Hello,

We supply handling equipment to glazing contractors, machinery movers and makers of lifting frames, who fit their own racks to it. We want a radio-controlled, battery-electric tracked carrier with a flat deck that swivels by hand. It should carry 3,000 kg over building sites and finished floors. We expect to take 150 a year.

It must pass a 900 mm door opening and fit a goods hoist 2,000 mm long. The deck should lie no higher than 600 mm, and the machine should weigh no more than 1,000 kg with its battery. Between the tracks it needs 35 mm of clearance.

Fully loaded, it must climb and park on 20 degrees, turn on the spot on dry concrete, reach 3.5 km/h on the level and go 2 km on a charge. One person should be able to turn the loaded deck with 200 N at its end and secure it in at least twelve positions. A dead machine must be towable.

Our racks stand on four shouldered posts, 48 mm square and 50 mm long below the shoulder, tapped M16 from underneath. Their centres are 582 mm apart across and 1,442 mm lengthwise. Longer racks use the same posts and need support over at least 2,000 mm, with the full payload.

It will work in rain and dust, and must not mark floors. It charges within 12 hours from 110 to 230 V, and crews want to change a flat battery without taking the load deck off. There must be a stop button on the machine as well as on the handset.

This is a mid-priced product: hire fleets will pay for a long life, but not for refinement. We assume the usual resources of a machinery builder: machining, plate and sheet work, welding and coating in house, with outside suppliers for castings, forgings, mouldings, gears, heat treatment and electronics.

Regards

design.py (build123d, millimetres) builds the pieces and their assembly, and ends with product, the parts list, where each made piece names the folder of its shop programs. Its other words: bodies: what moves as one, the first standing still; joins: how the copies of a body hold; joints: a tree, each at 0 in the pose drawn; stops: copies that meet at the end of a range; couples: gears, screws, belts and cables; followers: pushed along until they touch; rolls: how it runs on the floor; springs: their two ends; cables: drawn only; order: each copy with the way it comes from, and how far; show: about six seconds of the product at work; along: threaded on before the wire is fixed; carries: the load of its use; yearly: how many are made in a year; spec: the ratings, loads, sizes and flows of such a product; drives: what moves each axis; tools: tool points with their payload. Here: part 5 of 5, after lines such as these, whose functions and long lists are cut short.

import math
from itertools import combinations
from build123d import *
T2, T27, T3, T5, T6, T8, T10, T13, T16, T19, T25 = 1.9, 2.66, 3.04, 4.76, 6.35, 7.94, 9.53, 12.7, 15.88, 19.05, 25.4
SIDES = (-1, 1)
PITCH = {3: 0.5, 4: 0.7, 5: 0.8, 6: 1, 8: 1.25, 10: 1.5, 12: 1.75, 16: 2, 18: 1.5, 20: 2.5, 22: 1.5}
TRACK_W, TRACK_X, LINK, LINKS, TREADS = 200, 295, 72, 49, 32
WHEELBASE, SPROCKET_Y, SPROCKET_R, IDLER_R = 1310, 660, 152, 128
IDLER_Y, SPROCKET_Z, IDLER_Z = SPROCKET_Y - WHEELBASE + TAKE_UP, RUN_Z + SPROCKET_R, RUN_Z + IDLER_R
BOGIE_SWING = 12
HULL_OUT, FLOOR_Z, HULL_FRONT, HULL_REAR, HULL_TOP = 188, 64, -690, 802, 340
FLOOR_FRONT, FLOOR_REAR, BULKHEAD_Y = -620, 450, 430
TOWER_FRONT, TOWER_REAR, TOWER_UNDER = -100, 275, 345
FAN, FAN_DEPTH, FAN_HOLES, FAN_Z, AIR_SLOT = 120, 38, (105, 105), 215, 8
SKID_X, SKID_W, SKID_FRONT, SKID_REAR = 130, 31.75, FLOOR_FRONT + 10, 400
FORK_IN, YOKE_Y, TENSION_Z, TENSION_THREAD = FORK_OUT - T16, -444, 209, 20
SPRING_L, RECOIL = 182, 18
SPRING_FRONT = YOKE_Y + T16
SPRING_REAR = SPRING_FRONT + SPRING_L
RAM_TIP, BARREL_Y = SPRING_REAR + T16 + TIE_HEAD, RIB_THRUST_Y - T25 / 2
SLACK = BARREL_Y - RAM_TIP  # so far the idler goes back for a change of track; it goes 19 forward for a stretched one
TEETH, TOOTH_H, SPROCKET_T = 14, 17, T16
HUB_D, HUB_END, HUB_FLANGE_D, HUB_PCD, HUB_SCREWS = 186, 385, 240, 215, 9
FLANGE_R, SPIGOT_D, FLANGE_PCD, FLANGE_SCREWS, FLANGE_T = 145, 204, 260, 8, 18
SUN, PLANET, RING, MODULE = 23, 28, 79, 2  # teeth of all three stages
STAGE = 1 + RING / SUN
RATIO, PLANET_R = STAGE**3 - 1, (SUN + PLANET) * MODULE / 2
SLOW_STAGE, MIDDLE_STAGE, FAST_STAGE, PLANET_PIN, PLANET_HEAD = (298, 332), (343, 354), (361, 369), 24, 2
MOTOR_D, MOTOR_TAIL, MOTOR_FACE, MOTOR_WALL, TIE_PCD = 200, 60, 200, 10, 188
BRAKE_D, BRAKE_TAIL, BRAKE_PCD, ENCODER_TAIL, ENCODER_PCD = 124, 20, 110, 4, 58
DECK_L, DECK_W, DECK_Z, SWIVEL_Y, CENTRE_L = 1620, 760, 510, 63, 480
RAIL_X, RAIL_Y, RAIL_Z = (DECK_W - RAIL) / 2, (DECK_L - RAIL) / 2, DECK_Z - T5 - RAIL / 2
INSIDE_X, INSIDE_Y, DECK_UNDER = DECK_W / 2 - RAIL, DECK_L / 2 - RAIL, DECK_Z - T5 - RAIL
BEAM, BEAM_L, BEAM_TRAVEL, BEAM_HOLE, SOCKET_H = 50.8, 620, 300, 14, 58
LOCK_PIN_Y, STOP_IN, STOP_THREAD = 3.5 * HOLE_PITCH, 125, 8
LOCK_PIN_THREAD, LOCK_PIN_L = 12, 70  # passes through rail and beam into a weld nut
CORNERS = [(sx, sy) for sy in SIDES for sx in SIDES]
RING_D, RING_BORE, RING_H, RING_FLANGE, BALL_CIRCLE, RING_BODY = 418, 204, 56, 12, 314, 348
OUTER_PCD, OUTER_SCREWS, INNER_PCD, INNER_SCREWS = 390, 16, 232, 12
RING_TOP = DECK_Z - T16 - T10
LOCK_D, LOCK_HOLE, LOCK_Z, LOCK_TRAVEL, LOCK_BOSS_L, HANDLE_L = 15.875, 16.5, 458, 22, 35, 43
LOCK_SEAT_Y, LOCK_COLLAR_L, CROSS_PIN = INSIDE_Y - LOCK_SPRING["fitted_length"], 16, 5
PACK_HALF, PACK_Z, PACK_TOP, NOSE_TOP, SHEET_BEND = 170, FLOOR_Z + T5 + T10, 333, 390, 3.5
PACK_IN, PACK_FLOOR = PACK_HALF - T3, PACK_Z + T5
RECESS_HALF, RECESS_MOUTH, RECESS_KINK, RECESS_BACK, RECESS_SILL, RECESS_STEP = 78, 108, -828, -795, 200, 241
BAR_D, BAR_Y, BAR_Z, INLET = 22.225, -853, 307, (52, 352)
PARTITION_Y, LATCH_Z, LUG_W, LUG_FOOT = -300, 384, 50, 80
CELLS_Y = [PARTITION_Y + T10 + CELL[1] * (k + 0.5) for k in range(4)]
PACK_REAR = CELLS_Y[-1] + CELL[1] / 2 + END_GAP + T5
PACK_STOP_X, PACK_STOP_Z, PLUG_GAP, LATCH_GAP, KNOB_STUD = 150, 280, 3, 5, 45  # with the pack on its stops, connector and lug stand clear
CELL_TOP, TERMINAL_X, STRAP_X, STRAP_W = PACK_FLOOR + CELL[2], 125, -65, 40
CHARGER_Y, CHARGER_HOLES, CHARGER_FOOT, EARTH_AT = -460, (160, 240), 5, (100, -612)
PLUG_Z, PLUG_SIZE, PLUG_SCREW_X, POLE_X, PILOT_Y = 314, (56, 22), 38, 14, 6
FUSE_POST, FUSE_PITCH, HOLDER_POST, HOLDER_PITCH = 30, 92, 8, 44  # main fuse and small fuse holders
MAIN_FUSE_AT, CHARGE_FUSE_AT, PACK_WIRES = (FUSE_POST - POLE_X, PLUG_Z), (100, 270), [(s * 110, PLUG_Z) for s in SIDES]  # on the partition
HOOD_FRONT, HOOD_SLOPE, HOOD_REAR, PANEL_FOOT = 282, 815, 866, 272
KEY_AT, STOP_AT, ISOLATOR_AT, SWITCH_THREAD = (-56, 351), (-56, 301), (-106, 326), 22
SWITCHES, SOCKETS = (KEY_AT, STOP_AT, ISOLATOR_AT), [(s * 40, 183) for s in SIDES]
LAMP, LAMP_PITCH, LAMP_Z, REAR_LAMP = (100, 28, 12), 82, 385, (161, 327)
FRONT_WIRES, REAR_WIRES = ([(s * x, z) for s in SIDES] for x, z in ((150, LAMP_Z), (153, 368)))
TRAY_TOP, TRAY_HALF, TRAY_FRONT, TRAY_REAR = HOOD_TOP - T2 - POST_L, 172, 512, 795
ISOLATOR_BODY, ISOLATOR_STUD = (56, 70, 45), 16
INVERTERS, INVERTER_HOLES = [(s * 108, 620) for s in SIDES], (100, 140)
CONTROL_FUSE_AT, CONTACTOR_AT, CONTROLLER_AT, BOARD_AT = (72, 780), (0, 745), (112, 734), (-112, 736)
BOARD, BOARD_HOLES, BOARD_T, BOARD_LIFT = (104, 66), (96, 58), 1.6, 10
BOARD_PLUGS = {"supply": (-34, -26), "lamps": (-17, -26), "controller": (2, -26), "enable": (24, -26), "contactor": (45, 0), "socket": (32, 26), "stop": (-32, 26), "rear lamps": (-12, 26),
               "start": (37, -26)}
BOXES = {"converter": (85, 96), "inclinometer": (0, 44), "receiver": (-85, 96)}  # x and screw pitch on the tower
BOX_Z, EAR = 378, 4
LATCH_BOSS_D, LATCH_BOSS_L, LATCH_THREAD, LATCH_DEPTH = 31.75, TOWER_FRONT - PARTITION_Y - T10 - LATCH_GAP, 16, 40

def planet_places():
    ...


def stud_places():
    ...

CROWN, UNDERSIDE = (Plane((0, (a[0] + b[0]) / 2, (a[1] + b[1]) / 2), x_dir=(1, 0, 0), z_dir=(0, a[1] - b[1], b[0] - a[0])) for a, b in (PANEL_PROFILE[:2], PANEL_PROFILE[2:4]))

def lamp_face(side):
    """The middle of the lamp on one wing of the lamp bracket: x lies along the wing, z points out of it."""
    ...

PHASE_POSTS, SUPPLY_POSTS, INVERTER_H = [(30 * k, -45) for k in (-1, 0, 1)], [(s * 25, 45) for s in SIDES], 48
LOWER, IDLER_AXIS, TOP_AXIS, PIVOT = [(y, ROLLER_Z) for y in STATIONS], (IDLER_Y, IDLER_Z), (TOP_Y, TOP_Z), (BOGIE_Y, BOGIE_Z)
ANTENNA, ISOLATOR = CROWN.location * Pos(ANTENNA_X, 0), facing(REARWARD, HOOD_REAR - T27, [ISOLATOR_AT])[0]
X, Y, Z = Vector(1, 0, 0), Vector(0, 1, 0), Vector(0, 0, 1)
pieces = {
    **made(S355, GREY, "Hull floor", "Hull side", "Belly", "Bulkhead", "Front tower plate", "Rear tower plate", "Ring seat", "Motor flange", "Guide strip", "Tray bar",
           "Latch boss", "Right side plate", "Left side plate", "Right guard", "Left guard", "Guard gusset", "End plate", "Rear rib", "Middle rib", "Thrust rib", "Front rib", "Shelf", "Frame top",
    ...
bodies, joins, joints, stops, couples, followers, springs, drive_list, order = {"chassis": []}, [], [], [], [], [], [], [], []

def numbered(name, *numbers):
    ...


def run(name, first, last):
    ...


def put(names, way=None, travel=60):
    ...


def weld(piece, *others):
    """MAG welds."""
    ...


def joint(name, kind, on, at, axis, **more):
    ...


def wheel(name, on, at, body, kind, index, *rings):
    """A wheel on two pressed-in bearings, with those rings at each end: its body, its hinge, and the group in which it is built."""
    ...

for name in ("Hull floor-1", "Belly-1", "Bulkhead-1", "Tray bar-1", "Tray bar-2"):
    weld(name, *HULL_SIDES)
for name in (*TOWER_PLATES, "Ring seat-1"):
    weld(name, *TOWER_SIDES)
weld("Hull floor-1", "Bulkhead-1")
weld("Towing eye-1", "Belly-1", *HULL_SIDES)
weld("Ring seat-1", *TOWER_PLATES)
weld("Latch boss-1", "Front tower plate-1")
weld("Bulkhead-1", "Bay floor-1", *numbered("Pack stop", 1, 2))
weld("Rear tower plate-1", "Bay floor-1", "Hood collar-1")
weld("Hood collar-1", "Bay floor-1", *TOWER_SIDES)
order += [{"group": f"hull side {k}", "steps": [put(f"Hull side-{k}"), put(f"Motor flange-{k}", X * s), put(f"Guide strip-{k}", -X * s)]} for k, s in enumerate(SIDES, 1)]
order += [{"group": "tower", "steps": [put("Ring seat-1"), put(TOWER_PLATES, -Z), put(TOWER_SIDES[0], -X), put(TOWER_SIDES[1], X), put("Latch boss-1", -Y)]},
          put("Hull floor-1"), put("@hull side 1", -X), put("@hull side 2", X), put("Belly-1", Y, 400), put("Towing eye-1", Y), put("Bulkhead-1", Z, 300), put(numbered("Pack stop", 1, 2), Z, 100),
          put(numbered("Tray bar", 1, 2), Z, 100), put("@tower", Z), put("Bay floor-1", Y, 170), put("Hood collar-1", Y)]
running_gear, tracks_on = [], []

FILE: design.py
for k, (s, hand) in enumerate(zip(SIDES, ("right", "left")), 1):
    one = lambda name: f"{name}-{k}"
    some = lambda name, count: run(name, (k - 1) * count + 1, k * count)
    out, x = X * s, s * TRACK_X
    plate, guard, hull = f"{hand.capitalize()} side plate-1", f"{hand.capitalize()} guard-1", one("Hull side")
    cross = [one(name) for name in ("End plate", "Rear rib", "Middle rib", "Thrust rib", "Front rib")] + some("Bogie stop", 2)
    bosses = [one(name) for name in ("Inner axle boss", "Pivot boss", "Inner top boss")]

    # Track frame
    weld(hull, one("Tower side"), one("Guide strip"), one("Pack stop"), one("Motor flange"), one("Way brace"), one("Nose tie"), one("Shelf"), one("Frame top"), guard, *cross, *bosses, *some("Inner way", 2))
    weld(plate, one("Roller bracket"), one("Outer axle boss"), one("Pivot collar"), one("Frame top"), guard, *cross, *some("Outer way", 2))
    weld(one("End plate"), one("Motor flange"), one("Shelf"), one("Frame top"))
    weld(one("Guard gusset"), plate, guard)
    weld(one("Way web"), *some("Inner way", 2))
    weld(one("Way brace"), plate, some("Inner way", 2)[0], some("Outer way", 2)[0])
    weld(one("Nose tie"), plate, one("Roller bracket"), one("Front rib"))
    weld(one("Outer top boss"), one("Roller bracket"))
    order += [put(bosses, out, 80), put(cross, out, 220), put(one("Shelf"), out, 220), put(some("Inner way", 2), out, 80), put(one("Way web"), out, 80),
              {"group": f"{hand} side", "steps": [put(plate), put([*some("Outer way", 2), one("Outer axle boss")], -out), put([one("Roller bracket"), one("Pivot collar")], out),
                                                   put(one("Outer top boss"), -out)]},
              put(f"@{hand} side", out, 120), put(one("Way brace"), -Z), put([one("Frame top"), one("Guard gusset"), one("Nose tie")], Z, 120), put(guard, out, 220)]

    # Drive
    track, rotor, carrier, fast = f"{hand} track", f"{hand} rotor", f"{hand} planet carrier", f"{hand} fast carrier"
    axis = (x, SPROCKET_Y, SPROCKET_Z)
    bodies[track] = [one("Reducer hub"), one("Reducer cover"), one("Tow plug"), one("Sprocket"), *some("Hub bearing outer", 2), *some("Sprocket screw", HUB_SCREWS)]
    bodies[rotor] = [*map(one, ("Motor rotor", "Motor coupling", "Sun shaft", "Sun gear", "Brake disc")), *some("Motor bearing inner", 2)]
    bodies[carrier], bodies[fast] = [one("Planet carrier")], [one("Fast carrier")]
    for name in (track, rotor, carrier, fast):
        joint(name, "hinge", "chassis", axis, X)
    geared = lambda name, ratio, *between: couples.append({"follows": name, "drive": track, "ratio": ratio, "between": between, "unit": True})
    # The drive runs from the sun through three stages of planets and their carriers to the ring in the hub; each couple names one pair of it
    geared(rotor, -RATIO, one("Sun gear"), one("Reducer cover"))
    for name, stages in ((carrier, 1), (fast, 2)):
        couples.append({"follows": name, "drive": rotor, "ratio": (STAGE**stages - 1) / RATIO, "between": [bodies[name][0], one("Sun shaft")], "unit": True})
    for power, (stage, on, span) in enumerate((("Slow", "chassis", SLOW_STAGE), ("Middle", carrier, MIDDLE_STAGE), ("Fast", fast, FAST_STAGE))):
        for n, (planet, (u, v)) in enumerate(zip(some(f"{stage} planet", 3), planet_places()), 1):
            name = f"{hand} {stage.lower()} planet {n}"
            bodies[name] = [planet]
            joint(name, "hinge", on, (s * sum(span) / 2, SPROCKET_Y + v, SPROCKET_Z - s * u), X)
            geared(name, STAGE**power * RING / PLANET, planet, one("Reducer hub"))
    # 22 Nm for 30 minutes (13 kPa in the air gap) and 44 Nm peak at the motor, through 86.2:1 at 90%. The rated torque holds to 1.6 km/h, which is 5.3 kW; from there the field is weakened and the torque falls.
    # The brake holds 2,590 Nm.
    drive_list.append({"joint": track, "by": [one("Motor stator"), one("Motor rotor")], "rated": 1700, "peak": 3400, "speed": 414, "brake": True})
    reducer = [*map(one, ("Reducer spindle", "Reducer hub", "Reducer cover", "Face seal", "Planet carrier", "Fast carrier", "Sun gear", "Motor coupling")),
               *some("Hub bearing inner", 2), *some("Hub bearing outer", 2), *some("Slow planet", 3), *some("Middle planet", 3), *some("Fast planet", 3)]
    motor = [*map(one, ("Motor case", "Motor stator", "Motor rotor")), *some("Winding head", 2), *some("Motor bearing inner", 2), *some("Motor bearing outer", 2)]
    running_gear += [{"group": f"{hand} drive", "steps": [put(reducer), put(motor, -out), put(some("Motor screw", 4), -out, 150), put([one("Brake body"), one("Brake disc")], -out),
                                                          put(some("Brake screw", 3), -out), put(one("Encoder"), -out), put(some("Encoder screw", 2), -out)]},
                     put(f"@{hand} drive", out, 400), put(some("Flange screw", FLANGE_SCREWS), out, 180),
                     put(one("Sprocket"), out, 120), put(some("Sprocket screw", HUB_SCREWS), out), put(one("Sun shaft"), out, 160), put(one("Tow plug"), out, 20)]

    # Idler, fork and tensioner. The track pushes the fork back, until the head of the tie bolt meets the ram.
    fork, idler, recoil, adjuster = (f"{hand} {name}" for name in ("fork", "idler", "recoil", "adjuster"))
    arms, ram, barrel = [one("Keyed arm"), one("Fork arm")], one("Tensioner ram"), one("Tensioner barrel")
    bodies[fork] = [*arms, *map(one, ("Yoke", "Yoke cup", "Idler axle", "Recoil spring")), *some("Spacer pin", 2)]
    joins += [[pin, seat, "press"] for pin, spacer in zip(some("Spacer pin", 2), some("Idler spacer", 2)) for seat in (one("Idler axle"), spacer)]
    bodies[recoil] = [*map(one, ("Tie bolt", "Preload nut", "Spring seat", "Stop tube"))]
    bodies[adjuster] = [ram]
    joint(adjuster, "slide", "chassis", (x, BARREL_Y, TENSION_Z), Y, range=[0, SLACK], holds_by=[ram, barrel])
    joint(fork, "slide", "chassis", (x, *IDLER_AXIS), Y, range=[0, SLACK])
    joint(recoil, "slide", fork, (x, YOKE_Y, TENSION_Z), -Y, range=[0, RECOIL])
    followers.append({"joint": fork, "between": [one("Tie bolt"), ram], "toward": 1})
    weld(one("Yoke"), *arms, one("Yoke cup"))
    weld(one("Spring seat"), one("Stop tube"), one("Tie bolt"))
    stops += [{"joint": adjuster, "at": SLACK, "between": [ram, barrel]}, {"joint": fork, "at": SLACK, "between": [one("Spring seat"), barrel]},
              {"joint": recoil, "at": 0, "between": [one("Yoke cup"), one("Preload nut")]}, {"joint": recoil, "at": RECOIL, "between": [one("Yoke cup"), one("Stop tube")]}]
    springs.append({"copy": one("Recoil spring"), "from": [fork, (x, SPRING_FRONT, TENSION_Z)], "to": [recoil, (x, SPRING_REAR, TENSION_Z)]})
    running_gear += [put([barrel, ram], -Y, 700), put(some("Barrel screw", 2), Y, 35), put(one("Grease valve"), out, 100),
                     wheel(idler, fork, (x, *IDLER_AXIS), one("Idler"), "Idler", k, "Cone shim", "Idler seal", "Idler spacer", "Idler O-ring", "Idler shim"),
                     {"group": f"{hand} seat", "steps": [put(one("Spring seat")), put(one("Stop tube"), -Y), put(one("Tie bolt"), Y, 280)]},
                     {"group": fork, "steps": [put(one("Yoke")), put(one("Yoke cup"), -Y), put(arms[0], -out), put(arms[1], out), put(one("Recoil spring"), Y), put(f"@{hand} seat", Y, 280),
                                               put(one("Preload nut"), -Y), put(f"@{idler}", -Y, 200), put(one("Idler axle"), out, 160), put(some("Spacer pin", 2), -Y)]},
                     put(f"@{fork}", -Y, 650)]

    # Single roller, bogie and top roller
    bogie, single, top = f"{hand} bogie", f"{hand} roller", f"{hand} top roller"
    rockers, bushes, axles, clips, rollers = some("Rocker", 2), some("Pivot bush", 2), some("Bogie axle", 2), some("Axle circlip", 4), some("Roller", 3)
    bodies[bogie] = [*rockers, one("Pivot tube"), *bushes, *axles, *clips]
    joint(bogie, "hinge", "chassis", (x, *PIVOT), X, range=[-BOGIE_SWING, BOGIE_SWING], holds_by="load")
    stops += [{"joint": bogie, "at": e * BOGIE_SWING, "between": [rocker, stop]} for e, stop in zip(SIDES, some("Bogie stop", 2)) for rocker in rockers]
    joins += [[piece, one("Pivot tube"), "press"] for piece in rockers + bushes]
    joins += [[clip, axles[n // 2], "snap"] for n, clip in enumerate(clips)] + [[one("Pivot circlip"), one("Pivot pin"), "snap"], [one("Roller circlip"), one("Roller axle"), "snap"]]
    pair = [f"{hand} bogie roller {n}" for n in (1, 2)]
    running_gear += [wheel(name, on, (x, *spot), body, "Roller", 3 * k - 2 + n, "Roller seal", "Roller spacer", "Roller O-ring")
                     for n, (name, on, spot, body) in enumerate(zip([single, *pair], ("chassis", bogie, bogie), LOWER, rollers))]
    running_gear += [put(f"@{single}", -Z, 120), put(one("Roller shim"), -Z), put(one("Roller axle"), out, 220), put(one("Roller circlip"), -out, 20), put(one("End shim"), out, 20),
                     put(one("Retainer"), out), put([one("Pin bolt"), one("Retainer screw")], out),
                     {"group": bogie, "steps": [put(one("Pivot tube")), put(rockers[0], -X), put(axles, X), put(clips[::2], -X, 20), put([f"@{name}" for name in pair], X, 160),
                                                put(rockers[1], X), put(clips[1::2], X, 20), *(put(bush, X * e) for bush, e in zip(bushes, SIDES))]},
                     put(f"@{bogie}", -Z, 140), put(one("Pivot shim"), -Z, 70), put(one("Pivot pin"), out, 220), put(one("Pivot circlip"), -out, 20), put(f"End shim-{k + 2}", out, 20),
                     put(one("Pivot washer"), out), put(one("Greaser bolt"), out),
                     wheel(top, "chassis", (x, *TOP_AXIS), one("Top roller"), "Top", k), put(f"@{top}", Z, 120), put(one("Top shim"), Z), put(one("Top pin"), out, 220), put(one("Keeper"), Z),
                     put(some("Keeper screw", 2), out)]
    couples += [{"follows": name, "drive": track, "between": [body, one("Sprocket")], "belt": one("Track")}
                for name, body in zip((idler, top, single, *pair), (one("Idler"), one("Top roller"), *rollers))]
    tracks_on += [{"put": [one("Track")], "in_place": "wound"}, put(one("Access plate"), out), put(some("Access screw", 2), out)]

# Electrics and rear hood
TAIL_NUTS = [*run("Lamp nut", 5, 8), *run("Door nut", 1, 2), "Knob nut-3"]
weld("Tail panel-1", "Tail collar-1", *run("Tail stay", 1, 2))
joins += [["Collar tape-1", "Hood collar-1", "glue"], ["Collar tape-2", "Tail collar-1", "glue"]]
joins += [[seal, "Hood-1", "glue"] for seal in run("Hood seal", 1, 2)] + [["Door gasket-1", "Tail panel-1", "glue"]]
joins += [[grommet, wall, "snap"] for grommet, wall in zip(run("Grommet", 1, 6), ["Front tower plate-1"] * 2 + ["Rear tower plate-1"] * 2 + ["Partition-1"] * 2)]
joins += [[nut, "Lamp bracket-1", "press"] for nut in run("Lamp nut", 1, 4)] + [[nut, "Tail panel-1", "press"] for nut in TAIL_NUTS]
order += [put(run("Skid", 1, 2), -Y, SKID_REAR - FLOOR_FRONT + 20), put(run("Skid screw", 1, 10), Z, 20), put(run("Grommet", 1, 2), -Y, 20), put(run("Grommet", 3, 4), Y, 20),
          put(["Power socket-1", "Diagnostic socket-1"], Y), put(run("Panel nut", 4, 5), -Y, 25), put("Fan-1", Z, 200), {"put": run("Fan screw", 1, 4), "path": [[0, 120, 0], [0, 0, 200]]}] + running_gear + [
    put("Hull plug-1", -Y), put(run("Plug screw", 3, 4), -Y), put(["Converter-1", "Inclinometer-1", "Receiver-1"], Y), put(run("Unit screw", 7, 12), Y),
    {"group": "tray", "steps": [put("Tray-1"), put("Heat sink-1", -Z), put(run("Sink screw", 1, 2), Z)]},
    put("@tray", Z, 130), put(run("Hood post", 1, 2) + run("Tray screw", 1, 2) + run("Board pillar", 1, 4), Z),
    put([*run("Inverter", 1, 2), "Control fuse-1", "Contactor-1", "Controller-1", "Relay board-1"], Z, 120),
    put(run("Inverter screw", 1, 8) + run("Unit screw", 1, 6) + run("Board screw", 1, 4), Z),
    {"group": "tail", "steps": [put("Tail panel-1"), put([*run("Tail stay", 1, 2), "Tail collar-1"], -Y), put(TAIL_NUTS, -Y, 10),
                                put(["Switch plate-1", "Door gasket-1", *run("Amber lamp", 3, 4)], Y), put("Service door-1", Y),
                                put("Isolator-1", -Y), put(["Key switch-1", "Stop button-1", "Panel nut-3", "Knob screw-3", *run("Door screw", 1, 2), *run("Lamp screw", 5, 8)], Y),
                                put(run("Panel nut", 1, 2), -Y), put("Isolator handle-1", Y), put("Handle screw-1", Y), put("Antenna-1", CROWN.z_dir, 30), put("Antenna nut-1", -CROWN.z_dir, 25)]},
    put("@tail", Y, 120), put(run("Panel screw", 1, 2), Y), put(run("Stay screw", 1, 2), Z), put(run("Collar tape", 1, 2), Z, 70),
    {"group": "hood", "steps": [put("Hood-1"), put("Hood seal-1", -X), put("Hood seal-2", X)]}, put("@hood", Z, 200), put(run("Hood screw", 1, 2), Z),
    {"group": "front lamps", "steps": [put("Lamp bracket-1"), *(put(run("Lamp nut", 2 * k - 1, 2 * k), -lamp_face(s).z_dir, 10) for k, s in enumerate(SIDES, 1)),
                                       *(put(names, lamp_face(s).z_dir, 30) for k, s in enumerate(SIDES, 1) for names in (f"Amber lamp-{k}", run("Lamp screw", 2 * k - 1, 2 * k)))]},
    put("@front lamps", -Y, 250), put("Bracket screw-1", -X, 20), put("Bracket screw-2", X, 20)] + tracks_on

# Deck, swivel and lock
RAILS, END_RAILS, PANELS = run("Side rail", 1, 2), ["Front rail-1", "Rear rail-1"], ["Front panel-1", "Rear panel-1"]
HALF_TUBES = run("Half tube", 1, 2)
CROSS_TUBES = ["Cross tube-1", *HALF_TUBES]
RECESS_TUBES, CORNER_PLATES, SIDE_NUTS, END_NUTS = run("Recess tube", 1, 6), run("Corner plate", 1, 4), run("Side nut", 1, 4), run("End nut", 1, 4)
STIFFENER_PAIRS = (run("Front stiffener", 1, 2), run("Rear stiffener", 1, 2))
SPINES, STUBS = run("Spine", 1, 2), run("Cross stub", 1, 4)
weld("Centre plate-1", "Hub pad-1", *RAILS, *CROSS_TUBES, *SPINES, *STUBS)
weld("Lock boss-1", "Rear rail-1")
weld("Lock block-1", "Centre plate-1", "Rear panel-1", *HALF_TUBES)
for tubes, end, panel, pair in zip((["Cross tube-1"] * 2, HALF_TUBES), END_RAILS, PANELS, STIFFENER_PAIRS):
    for tube, spine, stiffening in zip(tubes, SPINES, pair):
        weld(tube, spine, stiffening)
    weld(end, *SPINES, *pair)
    weld(panel, *RAILS, *SPINES, end, *sorted(set(tubes)), *pair)
for n, stub in enumerate(STUBS):
    weld(stub, SPINES[n % 2], RAILS[n % 2])
for n, tube in enumerate(RECESS_TUBES):
    weld(tube, RAILS[n % 2], f"Recess floor-{n + 1}", END_RAILS[n // 2] if n < 4 else "Centre plate-1")
for n, plate in enumerate(CORNER_PLATES):
    weld(plate, RAILS[n % 2], END_RAILS[n // 2])
    weld(SIDE_NUTS[n], RAILS[n % 2])
    weld(END_NUTS[n], END_RAILS[n // 2])
for n, rail in enumerate(RAILS, 1):
    weld(f"Edge strip-{n}", rail)
bodies["deck"] = ["Centre plate-1", "Hub pad-1", "Lock block-1", "Lock boss-1", "Lock spring-1", "Slewing inner ring-1", *RAILS, *END_RAILS, *CROSS_TUBES, *SPINES, *STUBS, *PANELS, *RECESS_TUBES, *CORNER_PLATES, *STIFFENER_PAIRS[0],
                  *STIFFENER_PAIRS[1], *SIDE_NUTS, *END_NUTS, *run("Recess floor", 1, 6), *run("Edge strip", 1, 2), *run("Stop screw", 1, 8), *run("Deck screw", 1, INNER_SCREWS)]
bodies["deck lock"] = ["Lock bolt-1", "Lock rod-1", "Lock collar-1", "T handle-1", *run("Cross pin", 1, 3)]
joins += [[pin, "Lock rod-1", "press"] for pin in run("Cross pin", 1, 3)]
# With the handle pulled the deck turns all round; the bolt drops into the next of 16 notches
joint("deck", "hinge", "chassis", (0, SWIVEL_Y, RING_TOP - RING_H / 2), Z, after={"deck lock": LOCK_TRAVEL}, holds_by=["Lock bolt-1", "Index ring-1"])
joint("deck lock", "slide", "deck", (0, INSIDE_Y, LOCK_Z), Y, range=[0, LOCK_TRAVEL])
stops += [{"joint": "deck lock", "at": 0, "between": ["T handle-1", "Lock boss-1"]}, {"joint": "deck lock", "at": LOCK_TRAVEL, "between": ["Lock collar-1", "Rear rail-1"]}]
springs.append({"copy": "Lock spring-1", "from": ["deck lock", (0, LOCK_SEAT_Y, LOCK_Z)], "to": ["deck", (0, INSIDE_Y, LOCK_Z)]})
order += [
    {"group": "deck", "steps": [put("Centre plate-1"), put("Hub pad-1", -Z), put([*SPINES, "Lock block-1"], -Z), put(CROSS_TUBES + STUBS, -Z, 70), put(RAILS[0], -X), put(RAILS[1], X),
                                put(STIFFENER_PAIRS[0], -Y), put(STIFFENER_PAIRS[1], Y), put(END_RAILS[0], -Y), put(END_RAILS[1], Y), put(SIDE_NUTS + END_NUTS, Z),
                                put(RECESS_TUBES, Z, 80), put(run("Recess floor", 1, 6), -Z), put(PANELS + run("Edge strip", 1, 2), Z), put(CORNER_PLATES, -Z), put("Lock boss-1", Y)]},
    put(["Slewing outer ring-1", "Slewing inner ring-1"], Z), put("Index spacer-1", Z), put("Index ring-1", Z), put(run("Ring screw", 1, OUTER_SCREWS), Z),
    put("@deck", Z, 100), put(run("Deck screw", 1, INNER_SCREWS), Z),
    {"group": "lock spring", "steps": [put("Lock collar-1"), put("Lock spring-1", Y, 80)]},
    {"put": ["Lock bolt-1"], "path": [[0, 90, 0], [0, 0, -32], [0, 520, 0]]}, {"put": ["@lock spring"], "path": [[0, 0, -32], [0, 250, 0]]}, put("Lock rod-1", Y, 500), put("T handle-1", Y),
    {"put": numbered("Cross pin", 1, 3), "path": [[40, 0, 0], [0, 0, -25]]}, put("Cross pin-2", X)]

PIN_TURNS = 360 * (LOCK_PIN_L + 1) / PITCH[LOCK_PIN_THREAD]
BEAMS, PINS = ([f"{end} {hand} {what}" for end in ("front", "rear") for hand in ("right", "left")] for what in ("beam", "pin"))
for n, (beam, pin, (sx, sy)) in enumerate(zip(BEAMS, PINS, CORNERS), 1):
    bodies[beam], bodies[pin] = [f"Beam-{n}", f"Corner socket-{n}"], [f"Lock pin-{n}"]
    weld(*bodies[beam])
    joint(pin, "screw", "deck", (sx * RAIL_X, sy * LOCK_PIN_Y, RAIL_Z), X * sx, pitch=PITCH[LOCK_PIN_THREAD], range=[0, PIN_TURNS], comes_out=True)
    joint(beam, "slide", "deck", (sx * RAIL_X, sy * LOCK_PIN_Y, RAIL_Z), Y * sy, range=[0, BEAM_TRAVEL], after={pin: PIN_TURNS}, holds_by=[f"Lock pin-{n}", f"Beam-{n}"])
    stops += [{"joint": beam, "at": at, "between": [f"Beam-{n}", f"Stop screw-{n}"]} for at in (0, BEAM_TRAVEL)]
    order += [{"group": beam, "steps": [put(f"Beam-{n}"), put(f"Corner socket-{n}", Y * sy)]}, put(f"@{beam}", Y * sy, BEAM_L + 20), put(f"Lock pin-{n}", X * sx, 80)]
order.append(put(run("Stop screw", 1, 8), -Z, 18))

# Battery pack: it slides in from its trolley at the front, and the star knob draws it into the hull's plug and onto its stops
CHEEKS, PACK_SIDES = ["Right cheek-1", "Left cheek-1"], run("Pack side", 1, 2)
for name in ("Pack floor-1", "Nose-1", "Cover bridge-1", "Partition-1", "Pack end-1"):
    weld(name, *PACK_SIDES)
weld("Pack floor-1", "Partition-1", "Pack end-1")
for k, wall in enumerate(PACK_SIDES, 1):
    weld(wall, f"Pack runner-{k}")
joins += [[pad, wall, "glue"] for pad, wall in zip(run("Cell pad", 1, 5), [PACK_SIDES[0]] * 2 + [PACK_SIDES[1]] * 2 + ["Pack end-1"])]
PACK_NUTS = [[*run("Lid nut", 2 * k - 1, 2 * k), f"Knob nut-{k}"] for k in (1, 2)]
joins += [[nut, wall, "press"] for nuts, wall in zip(PACK_NUTS, PACK_SIDES) for nut in nuts]
for name in ("Nose-1", "Recess back-1", "Handle bar-1"):
    weld(name, *CHEEKS)
pack_steps = [
    put("Pack floor-1"), put(["Partition-1", "Pack end-1"], Z), put(PACK_SIDES[0], -X), put(PACK_SIDES[1], X), put("Pack runner-1", -X), put("Pack runner-2", X),
    put("@nose", -Y, 300), put("Cover bridge-1", Z), put("Mains inlet-1", -Y, 90), put("Panel nut-6", Y),
    put(PACK_NUTS[0], X, 10), put(PACK_NUTS[1], -X, 10), put(run("Grommet", 5, 6), -Y, 20), put(["Charger-1", "Earth lug-1"], Z, 330), put([*run("Charger screw", 1, 4), "Earth screw-1"], Z),
    put(run("Cell pad", 1, 5), Z, 240), *(put(block, Z, 270) for block in run("Battery block", 1, 4)), put("Pack socket-1", Y), put(run("Plug screw", 1, 2), Y),
    put("Main fuse-1", Y, 30), put(run("Fuse screw", 1, 2), Y, 20), put("Charge fuse-1", -Y, 30), put(run("Fuse screw", 3, 4), -Y, 20),
    put("Cell strap-1", Z), put("Front strap screw-1", -Y), put("Rear strap screw-1", Y), put("Pack lid-1", Z, 130), put(run("Lid screw", 1, 2), -X), put(run("Lid screw", 3, 4), X),
    put("Nose cover-1", Z, 110), put(run("Cover screw", 1, 4), Z), put("Knob screw-1", -X), put("Knob screw-2", X)]
nose_steps = [put("Recess back-1"), put(CHEEKS[0], -X), put(CHEEKS[1], X), put("Handle bar-1", -Y), put("Nose-1", -Y, 250)]
bodies["pack"] = [name for step in nose_steps + pack_steps for name in step["put"] if name != "@nose"]
bodies["pack knob"] = ["Star knob-1"]
KNOB_TURNS, PACK_TRAVEL = 360 * (KNOB_STUD + 5) / PITCH[LATCH_THREAD], PACK_REAR - HULL_FRONT + 40
joint("pack knob", "screw", "chassis", (0, PARTITION_Y, LATCH_Z), -Y, pitch=PITCH[LATCH_THREAD], range=[0, KNOB_TURNS], comes_out=True)
joint("pack", "slide", "chassis", (0, 0, PACK_Z), -Y, range=[0, PACK_TRAVEL], comes_out=True, after={"pack knob": KNOB_TURNS}, holds_by=["Star knob-1", "Partition-1"])
stops.append({"joint": "pack", "at": 0, "between": ["Pack end-1", "Pack stop-1"]})
order += [{"group": "nose", "steps": nose_steps}, {"group": "pack", "steps": pack_steps}, put("@pack", -Y, PACK_TRAVEL), put("Star knob-1", -Y, KNOB_STUD + 10)]

# Electrics
#   48 V, 260 A: four blocks in series > 300 A fuse > pack socket > hull plug > isolator > contactor > both inverters, in 50 mm2; minus runs from the plug to the inverters.
#   48 V, 13 A: the charger in the pack feeds the end terminals of the blocks through a 20 A fuse. Air enters by the low slots in the pack's sides, and gas leaves by the high ones.
#   230 V, 4 A: fused inlet in the nose > charger, by three cores with earth; a wire of its own earths the pack at a screw on bare metal.
#   Drive inhibit: the charger's contact opens while it has mains; it reaches the controller through the two pilot contacts of the pack's connector.
#   48 V, 4 A: isolator > 5 A fuse behind the service door > key switch > converter.  12 V, 15 A: converter > relay board > controller, lamps, beeper, accessory socket and contactor coil; converter > fan.
#   Motors: three phase cables of 25 mm2 from each inverter, 275 A peak. Brakes: two cores from each inverter's brake output.
#   Encoders and winding sensors: one screened cable to each inverter. CAN with 12 V: controller > inverters, receiver > inclinometer, diagnostic socket. Antenna > receiver, by coaxial lead.
#   Stop: one contact of the button holds relay K2 on the board. K2 drops the inverters' enable line: they brake the motors for 0.5 s, then close the brakes.
#   The other feeds a timer through a diode; it holds K1 on for 0.7 s (0.6 at the least), and K1 then cuts the contactor's coil. The controller switches the coil's other end and reads both relays: it closes the contactor only
#   when both have been seen open, the inverters are precharged, the charger has no mains and the handset gives a new start.
#   Each lead of the relay board has a keyed plug of its own kind; only the two lamp leads are alike, with the same pin-out.
#   The receiver's stop relay lies in series with the button. The handset is carried by the operator and is left out
PLUS, MINUS, PHASE, SIGNAL = (13, "red rubber"), (13, "black rubber"), (9, "orange rubber"), (4, "black rubber")
THIN_PLUS, EARTH = (4, "red rubber"), (4, "#9acd32 rubber")


def cable(kind, *corners, body="chassis"):
    """A cable along straight runs, bent at each corner to a radius of a little over three diameters."""
    (d, finish), corners = kind, [Vector(c) for c in corners]
    ways = [(b - a).normalized() for a, b in zip(corners, corners[1:])]
    through = [(corners[0], ways[0])]
    for corner, before, after in zip(corners[1:], ways, ways[1:]):
        setback = 3.25 * d * math.tan(math.radians(before.get_angle(after) / 2))
        through += [(corner - before * setback, before), (corner + after * setback, after)]
    return {"d": d, "finish": finish, "through": [[body, tuple(p), tuple(w)] for p, w in through + [(corners[-1], ways[-1])]]}


def plug(name, height):
    """From that height down into a plug of the relay board."""
    x, y = BOARD_AT[0] + BOARD_PLUGS[name][0], BOARD_AT[1] + BOARD_PLUGS[name][1]
    return (x, y, height), (x, y, TRAY_TOP + BOARD_LIFT + BOARD_T)


POST_Z, POLES_Y, HULL_POLES_Y = CELL_TOP + 12, PACK_REAR - 24, BULKHEAD_Y + 24
LUG_Z, PLUG_TOP, BOX_Y = TRAY_TOP + INVERTER_H + 7, TRAY_TOP + INVERTER_H + 18, TOWER_REAR + 14
FUSE_Y, HOLDER_Y, HOLDER_Z = PARTITION_Y + T10 + 24, PARTITION_Y - 30, TRAY_TOP + 30
(CHARGE_X, CHARGE_Z), WIRE_X, (FUSE_X, FUSE_ROW) = CHARGE_FUSE_AT, PACK_WIRES[1][0], CONTROL_FUSE_AT
CONTROL_X, CONTROL_Y, CONTROL_Z = *CONTROLLER_AT, TRAY_TOP + 42
CONVERTER_X, RECEIVER_X, SWITCH_Y = BOXES["converter"][0], BOXES["receiver"][0], HOOD_REAR + T2 - 36
SUPPLY_Y, PHASE_Y, INVERTER_X, INVERTER_Y = INVERTERS[1][1] + SUPPLY_POSTS[0][1], INVERTERS[1][1] + PHASE_POSTS[0][1], *INVERTERS[1]
STUD_Y, STUD_LOW, STUD_HIGH = HOOD_REAR - T27 - ISOLATOR_BODY[2] - 12, ISOLATOR_AT[1] - ISOLATOR_STUD, ISOLATOR_AT[1] + ISOLATOR_STUD
FAN_Y, COAX = BULKHEAD_Y + T6 + FAN_DEPTH - 8, (3, "black rubber")
cables = [
    *(cable(MINUS, (x, a + 10, POST_Z), (x, b - 10, POST_Z), body="pack") for x, a, b in zip((-TERMINAL_X, TERMINAL_X, -TERMINAL_X), CELLS_Y, CELLS_Y[1:])),
    cable(PLUS, (TERMINAL_X - 10, CELLS_Y[0], POST_Z), (2 * FUSE_POST - POLE_X, CELLS_Y[0], PLUG_Z), (2 * FUSE_POST - POLE_X, FUSE_Y, PLUG_Z), body="pack"),
    cable(PLUS, (-POLE_X, FUSE_Y, PLUG_Z), (-POLE_X, POLES_Y, PLUG_Z), body="pack"),
    cable(MINUS, (TERMINAL_X - 10, CELLS_Y[3], POST_Z), (POLE_X, CELLS_Y[3], PLUG_Z), (POLE_X, POLES_Y, PLUG_Z), body="pack"),
    cable(THIN_PLUS, (90, -380, 120), (CHARGE_X + HOLDER_POST, -380, 120), (CHARGE_X + HOLDER_POST, -380, CHARGE_Z), (CHARGE_X + HOLDER_POST, HOLDER_Y, CHARGE_Z), body="pack"),
    cable(THIN_PLUS, (CHARGE_X - HOLDER_POST, HOLDER_Y, CHARGE_Z), (CHARGE_X - HOLDER_POST, -350, CHARGE_Z), (WIRE_X + 2, -350, PLUG_Z), (WIRE_X + 2, -260, PLUG_Z),
          (TERMINAL_X - 5, CELLS_Y[0] - 9, POST_Z + 5), body="pack"),
    cable(SIGNAL, (90, -400, 120), (WIRE_X - 2, -400, 120), (WIRE_X - 2, -400, PLUG_Z), (WIRE_X - 2, -260, PLUG_Z), (WIRE_X - 2, -225, PLUG_Z + 10), (WIRE_X - 2, CELLS_Y[3] - 45, PLUG_Z + 10),
          (TERMINAL_X - 5, CELLS_Y[3] - 9, POST_Z + 5), body="pack"),
    cable(EARTH, (INLET[0] - 7, RECESS_BACK + 36, INLET[1]), (INLET[0] - 7, -690, INLET[1]), (INLET[0] - 7, -690, 160), (INLET[0] - 7, EARTH_AT[1], PACK_FLOOR + 2.5),
          (EARTH_AT[0] - 19, EARTH_AT[1], PACK_FLOOR + 2.5), body="pack"),
    cable((7, "black rubber"), (INLET[0], RECESS_BACK + 36, INLET[1]), (INLET[0], -700, INLET[1]), (INLET[0], -700, 125), (INLET[0], CHARGER_Y - CHARGER_HOLES[1] / 2 + 12, 125), body="pack"),
    cable(SIGNAL, (-90, -400, 120), (-WIRE_X, -400, 120), (-WIRE_X, -400, PLUG_Z), (-WIRE_X, -260, PLUG_Z), (-100, -225, PLUG_Z + 12), (-100, 280, PLUG_Z + 12), (0, 345, PLUG_Z + 12),
          (0, POLES_Y, PLUG_Z + PILOT_Y), body="pack"),
    cable(SIGNAL, (0, HULL_POLES_Y, PLUG_Z + PILOT_Y), (0, 490, PLUG_Z + PILOT_Y), (0, 520, 380), (30, CONTROL_Y + 4, 380), (CONTROL_X + 4, CONTROL_Y + 4, 380), (CONTROL_X + 4, CONTROL_Y + 4, CONTROL_Z)),
    cable(PLUS, (-POLE_X, HULL_POLES_Y, PLUG_Z), (-POLE_X, 600, PLUG_Z), (-40, 690, 322), (-40, STUD_Y, STUD_LOW + 3), (ISOLATOR_AT[0] + 8, STUD_Y, STUD_LOW + 3)),
    cable(PLUS, (ISOLATOR_AT[0] + 8, STUD_Y, STUD_HIGH), (-30, STUD_Y, LUG_Z - 5), (-4, CONTACTOR_AT[1] + 22, LUG_Z)),
    cable(MINUS, (POLE_X, HULL_POLES_Y, PLUG_Z), (POLE_X, 515, PLUG_Z), (POLE_X, 590, 386), (INVERTER_X + 25, SUPPLY_Y, LUG_Z + 12)),
    cable(MINUS, (INVERTER_X + 22, SUPPLY_Y + 6, LUG_Z + 3), (70, 695, 386), (-70, 695, 386), (-INVERTER_X - 22, SUPPLY_Y + 6, LUG_Z + 3)),
    cable(THIN_PLUS, (7, CONTACTOR_AT[1] + 16, LUG_Z), (FUSE_X - HOLDER_POST, FUSE_ROW, LUG_Z), (FUSE_X - HOLDER_POST, FUSE_ROW, HOLDER_Z)),
    cable(THIN_PLUS, (FUSE_X + HOLDER_POST, FUSE_ROW, HOLDER_Z), (FUSE_X + HOLDER_POST, FUSE_ROW, LUG_Z + 10), (KEY_AT[0], 800, KEY_AT[1]), (KEY_AT[0], SWITCH_Y, KEY_AT[1])),
    cable(THIN_PLUS, (KEY_AT[0], SWITCH_Y + 4, KEY_AT[1] + 10), (KEY_AT[0], SWITCH_Y + 4, 386), (-30, 700, 398), (-30, 440, 392), (CONVERTER_X + 4, 380, 386), (CONVERTER_X + 4, BOX_Y + 40, BOX_Z + 3)),
    cable(SIGNAL, (POLE_X + 8, HULL_POLES_Y, PLUG_Z + 6), (POLE_X + 8, 480, PLUG_Z + 6), (POLE_X + 8, 480, 368), (CONVERTER_X - 4, 420, 368), (CONVERTER_X - 4, BOX_Y + 40, BOX_Z - 3)),
    cable(SIGNAL, (CONVERTER_X, BOX_Y + 40, BOX_Z), (CONVERTER_X, 400, BOX_Z), (-146, 400, BOX_Z), *plug("supply", BOX_Z)),
    cable(SIGNAL, (RECEIVER_X, BOX_Y + 32, BOX_Z), (RECEIVER_X, 380, BOX_Z + 6), (40, 480, 400), (40, CONTROL_Y, 398), (CONTROL_X, CONTROL_Y, 398), (CONTROL_X, CONTROL_Y, CONTROL_Z)),
    cable(SIGNAL, (RECEIVER_X - 4, BOX_Y + 32, BOX_Z + 3), (RECEIVER_X - 4, 370, BOX_Z + 3), (-70, 440, 398), (-70, 817, 398), (-70, 817, STOP_AT[1] + 7), (STOP_AT[0] - 4, SWITCH_Y, STOP_AT[1] + 7)),
    cable(SIGNAL, (0, BOX_Y + 20, BOX_Z), (0, 350, BOX_Z), (RECEIVER_X + 5, 350, BOX_Z), (RECEIVER_X + 5, BOX_Y + 32, BOX_Z)),
    cable(SIGNAL, (CONTROL_X, CONTROL_Y - 4, CONTROL_Z), (CONTROL_X, CONTROL_Y - 4, 392), (CONTROL_X, INVERTER_Y, 392), (CONTROL_X, INVERTER_Y, PLUG_TOP)),
    cable(SIGNAL, *((s * (INVERTER_X - 10), INVERTER_Y - 8, z) for s, z in ((1, PLUG_TOP), (1, 402), (-1, 402), (-1, PLUG_TOP)))),
    cable(SIGNAL, (CONTROL_X - 4, CONTROL_Y, CONTROL_Z), (CONTROL_X - 4, CONTROL_Y, 374), *plug("controller", 374)),
    cable(SIGNAL, (-INVERTER_X - 4, INVERTER_Y + 6, PLUG_TOP), (-INVERTER_X - 4, INVERTER_Y + 6, 398), *plug("enable", 398)),
    cable(SIGNAL, (-26, BOARD_AT[1], 342), *plug("contactor", 342)),
    cable(SIGNAL, (STOP_AT[0], SWITCH_Y, STOP_AT[1]), (STOP_AT[0], 818, STOP_AT[1]), (STOP_AT[0] - 6, 818, 370), *plug("stop", 370)),
    cable(SIGNAL, (CONTROL_X - 4, CONTROL_Y - 4, CONTROL_Z), (CONTROL_X - 4, CONTROL_Y - 4, 380), (0, 712, 380), *plug("start", 380)),
    cable(SIGNAL, (CONVERTER_X + 3, BOX_Y + 40, BOX_Z - 4), (CONVERTER_X + 3, 420, BOX_Z - 12), (55, FAN_Y, BOX_Z - 12), (55, FAN_Y, FAN_Z + FAN / 2)),
    cable(COAX, *((ANTENNA * Pos(0, 0, z)).position for z in (-20, -34)), (70, 780, 388), (52, 700, 403), (52, 470, 403), (RECEIVER_X + 2, 400, 398), (RECEIVER_X + 2, BOX_Y + 32, BOX_Z + 4)),
    cable(SIGNAL, (SOCKETS[0][0], 778, SOCKETS[0][1] + 10), (SOCKETS[0][0], 778, 250), (10, 805, 274), (10, 805, 376), *plug("socket", 376)),
    cable(SIGNAL, (SOCKETS[1][0], 778, SOCKETS[1][1] + 10), (SOCKETS[1][0], 778, 250), (CONTROL_X, 805, 274), (CONTROL_X, 805, 365), (CONTROL_X, CONTROL_Y + 4, 365), (CONTROL_X, CONTROL_Y + 4, CONTROL_Z)),
]

for s, (front, _), (wall, low) in zip(SIDES, FRONT_WIRES, REAR_WIRES):
    lamp = lamp_face(s)
    cables += [
        cable(PLUS, (s * 7, CONTACTOR_AT[1] - 16, LUG_Z), (s * (INVERTER_X - 25), CONTACTOR_AT[1] - 16, LUG_Z), (s * (INVERTER_X - 25), SUPPLY_Y + 7, LUG_Z)),
        *(cable(PHASE, (s * (MOTOR_TAIL - 7), SPROCKET_Y + v - 7, SPROCKET_Z + u), (s * (MOTOR_TAIL - 7), 552, SPROCKET_Z + u), (s * (INVERTER_X + x), 478, SPROCKET_Z + u),
                (s * (INVERTER_X + x), 478, LUG_Z), (s * (INVERTER_X + x), PHASE_Y - 7, LUG_Z)) for (u, v), (x, y) in zip(stud_places(), PHASE_POSTS)),
        cable(SIGNAL, (s * 36, SPROCKET_Y - 22, SPROCKET_Z + 58), (s * 36, SPROCKET_Y - 22, LUG_Z), (s * (INVERTER_X - 22), INVERTER_Y + 8, LUG_Z)),
        cable(SIGNAL, (s * (ENCODER_TAIL + 6), SPROCKET_Y, SPROCKET_Z + 22), (s * (ENCODER_TAIL + 6), SPROCKET_Y, LUG_Z + 6), (s * (INVERTER_X - 22), INVERTER_Y - 4, LUG_Z + 6)),
        cable(SIGNAL, lamp.origin, lamp.origin - lamp.z_dir * 28, (front, TOWER_FRONT - 22, LAMP_Z), (front, TOWER_FRONT + 30, LAMP_Z), (wall, TOWER_REAR - 30, low),
              (wall, 420, low), (s * 150, 500, 392), (s * 150, 680 if s < 0 else 706, 392), *plug("lamps", 392)),
        cable(SIGNAL, (s * REAR_LAMP[0], HOOD_REAR, REAR_LAMP[1]), (s * REAR_LAMP[0], 822, REAR_LAMP[1]), (s * REAR_LAMP[0], 790, 376), *plug("rear lamps", 376)),
    ]

LAP = LINKS / TEETH * 360  # degrees of the sprocket for one lap of the track
LAP_MM = LINKS * LINK

product = {
    "name": "Radio-controlled tracked carrier, 3,000 kg",
    "yearly": 150,
    "pieces": pieces,
    "bodies": bodies,
    "joins": joins,
    "joints": joints,
    "stops": stops,
    "couples": couples,
    "followers": followers,
    "springs": springs,
    "drives": drive_list,
    "rolls": {"along": [0, -1, 0], "wheels": []},
    "tools": [{"on": "Centre plate-1", "at": [0, SWIVEL_Y, DECK_Z], "payload_kg": 3000}],
    "carries": [{"on": ["Centre plate-1", *PANELS], "newtons": 29430}],
    "cables": cables,
    "order": order,
    "show": [{"move": {"right track": LAP / 4, "left track": LAP / 4, "roll": LAP_MM / 4}, "seconds": 2},
             {"move": {"deck lock": LOCK_TRAVEL}, "seconds": 0.4},
             {"move": {"deck": 90}, "seconds": 1.4},
             {"move": {"deck lock": 0, **{pin: PIN_TURNS for pin in PINS}}, "seconds": 0.6},
             {"move": {beam: BEAM_TRAVEL for beam in BEAMS}, "seconds": 1},
             {"move": {pin: 0 for pin in PINS}, "seconds": 0.6},
             {"move": {"right track": 0, "left track": 0, "roll": 0}, "seconds": 2}],
    "spec": {"size": [790, 1770, 515], "grams": 810000, "volts": 48, "watts": 10600},
}
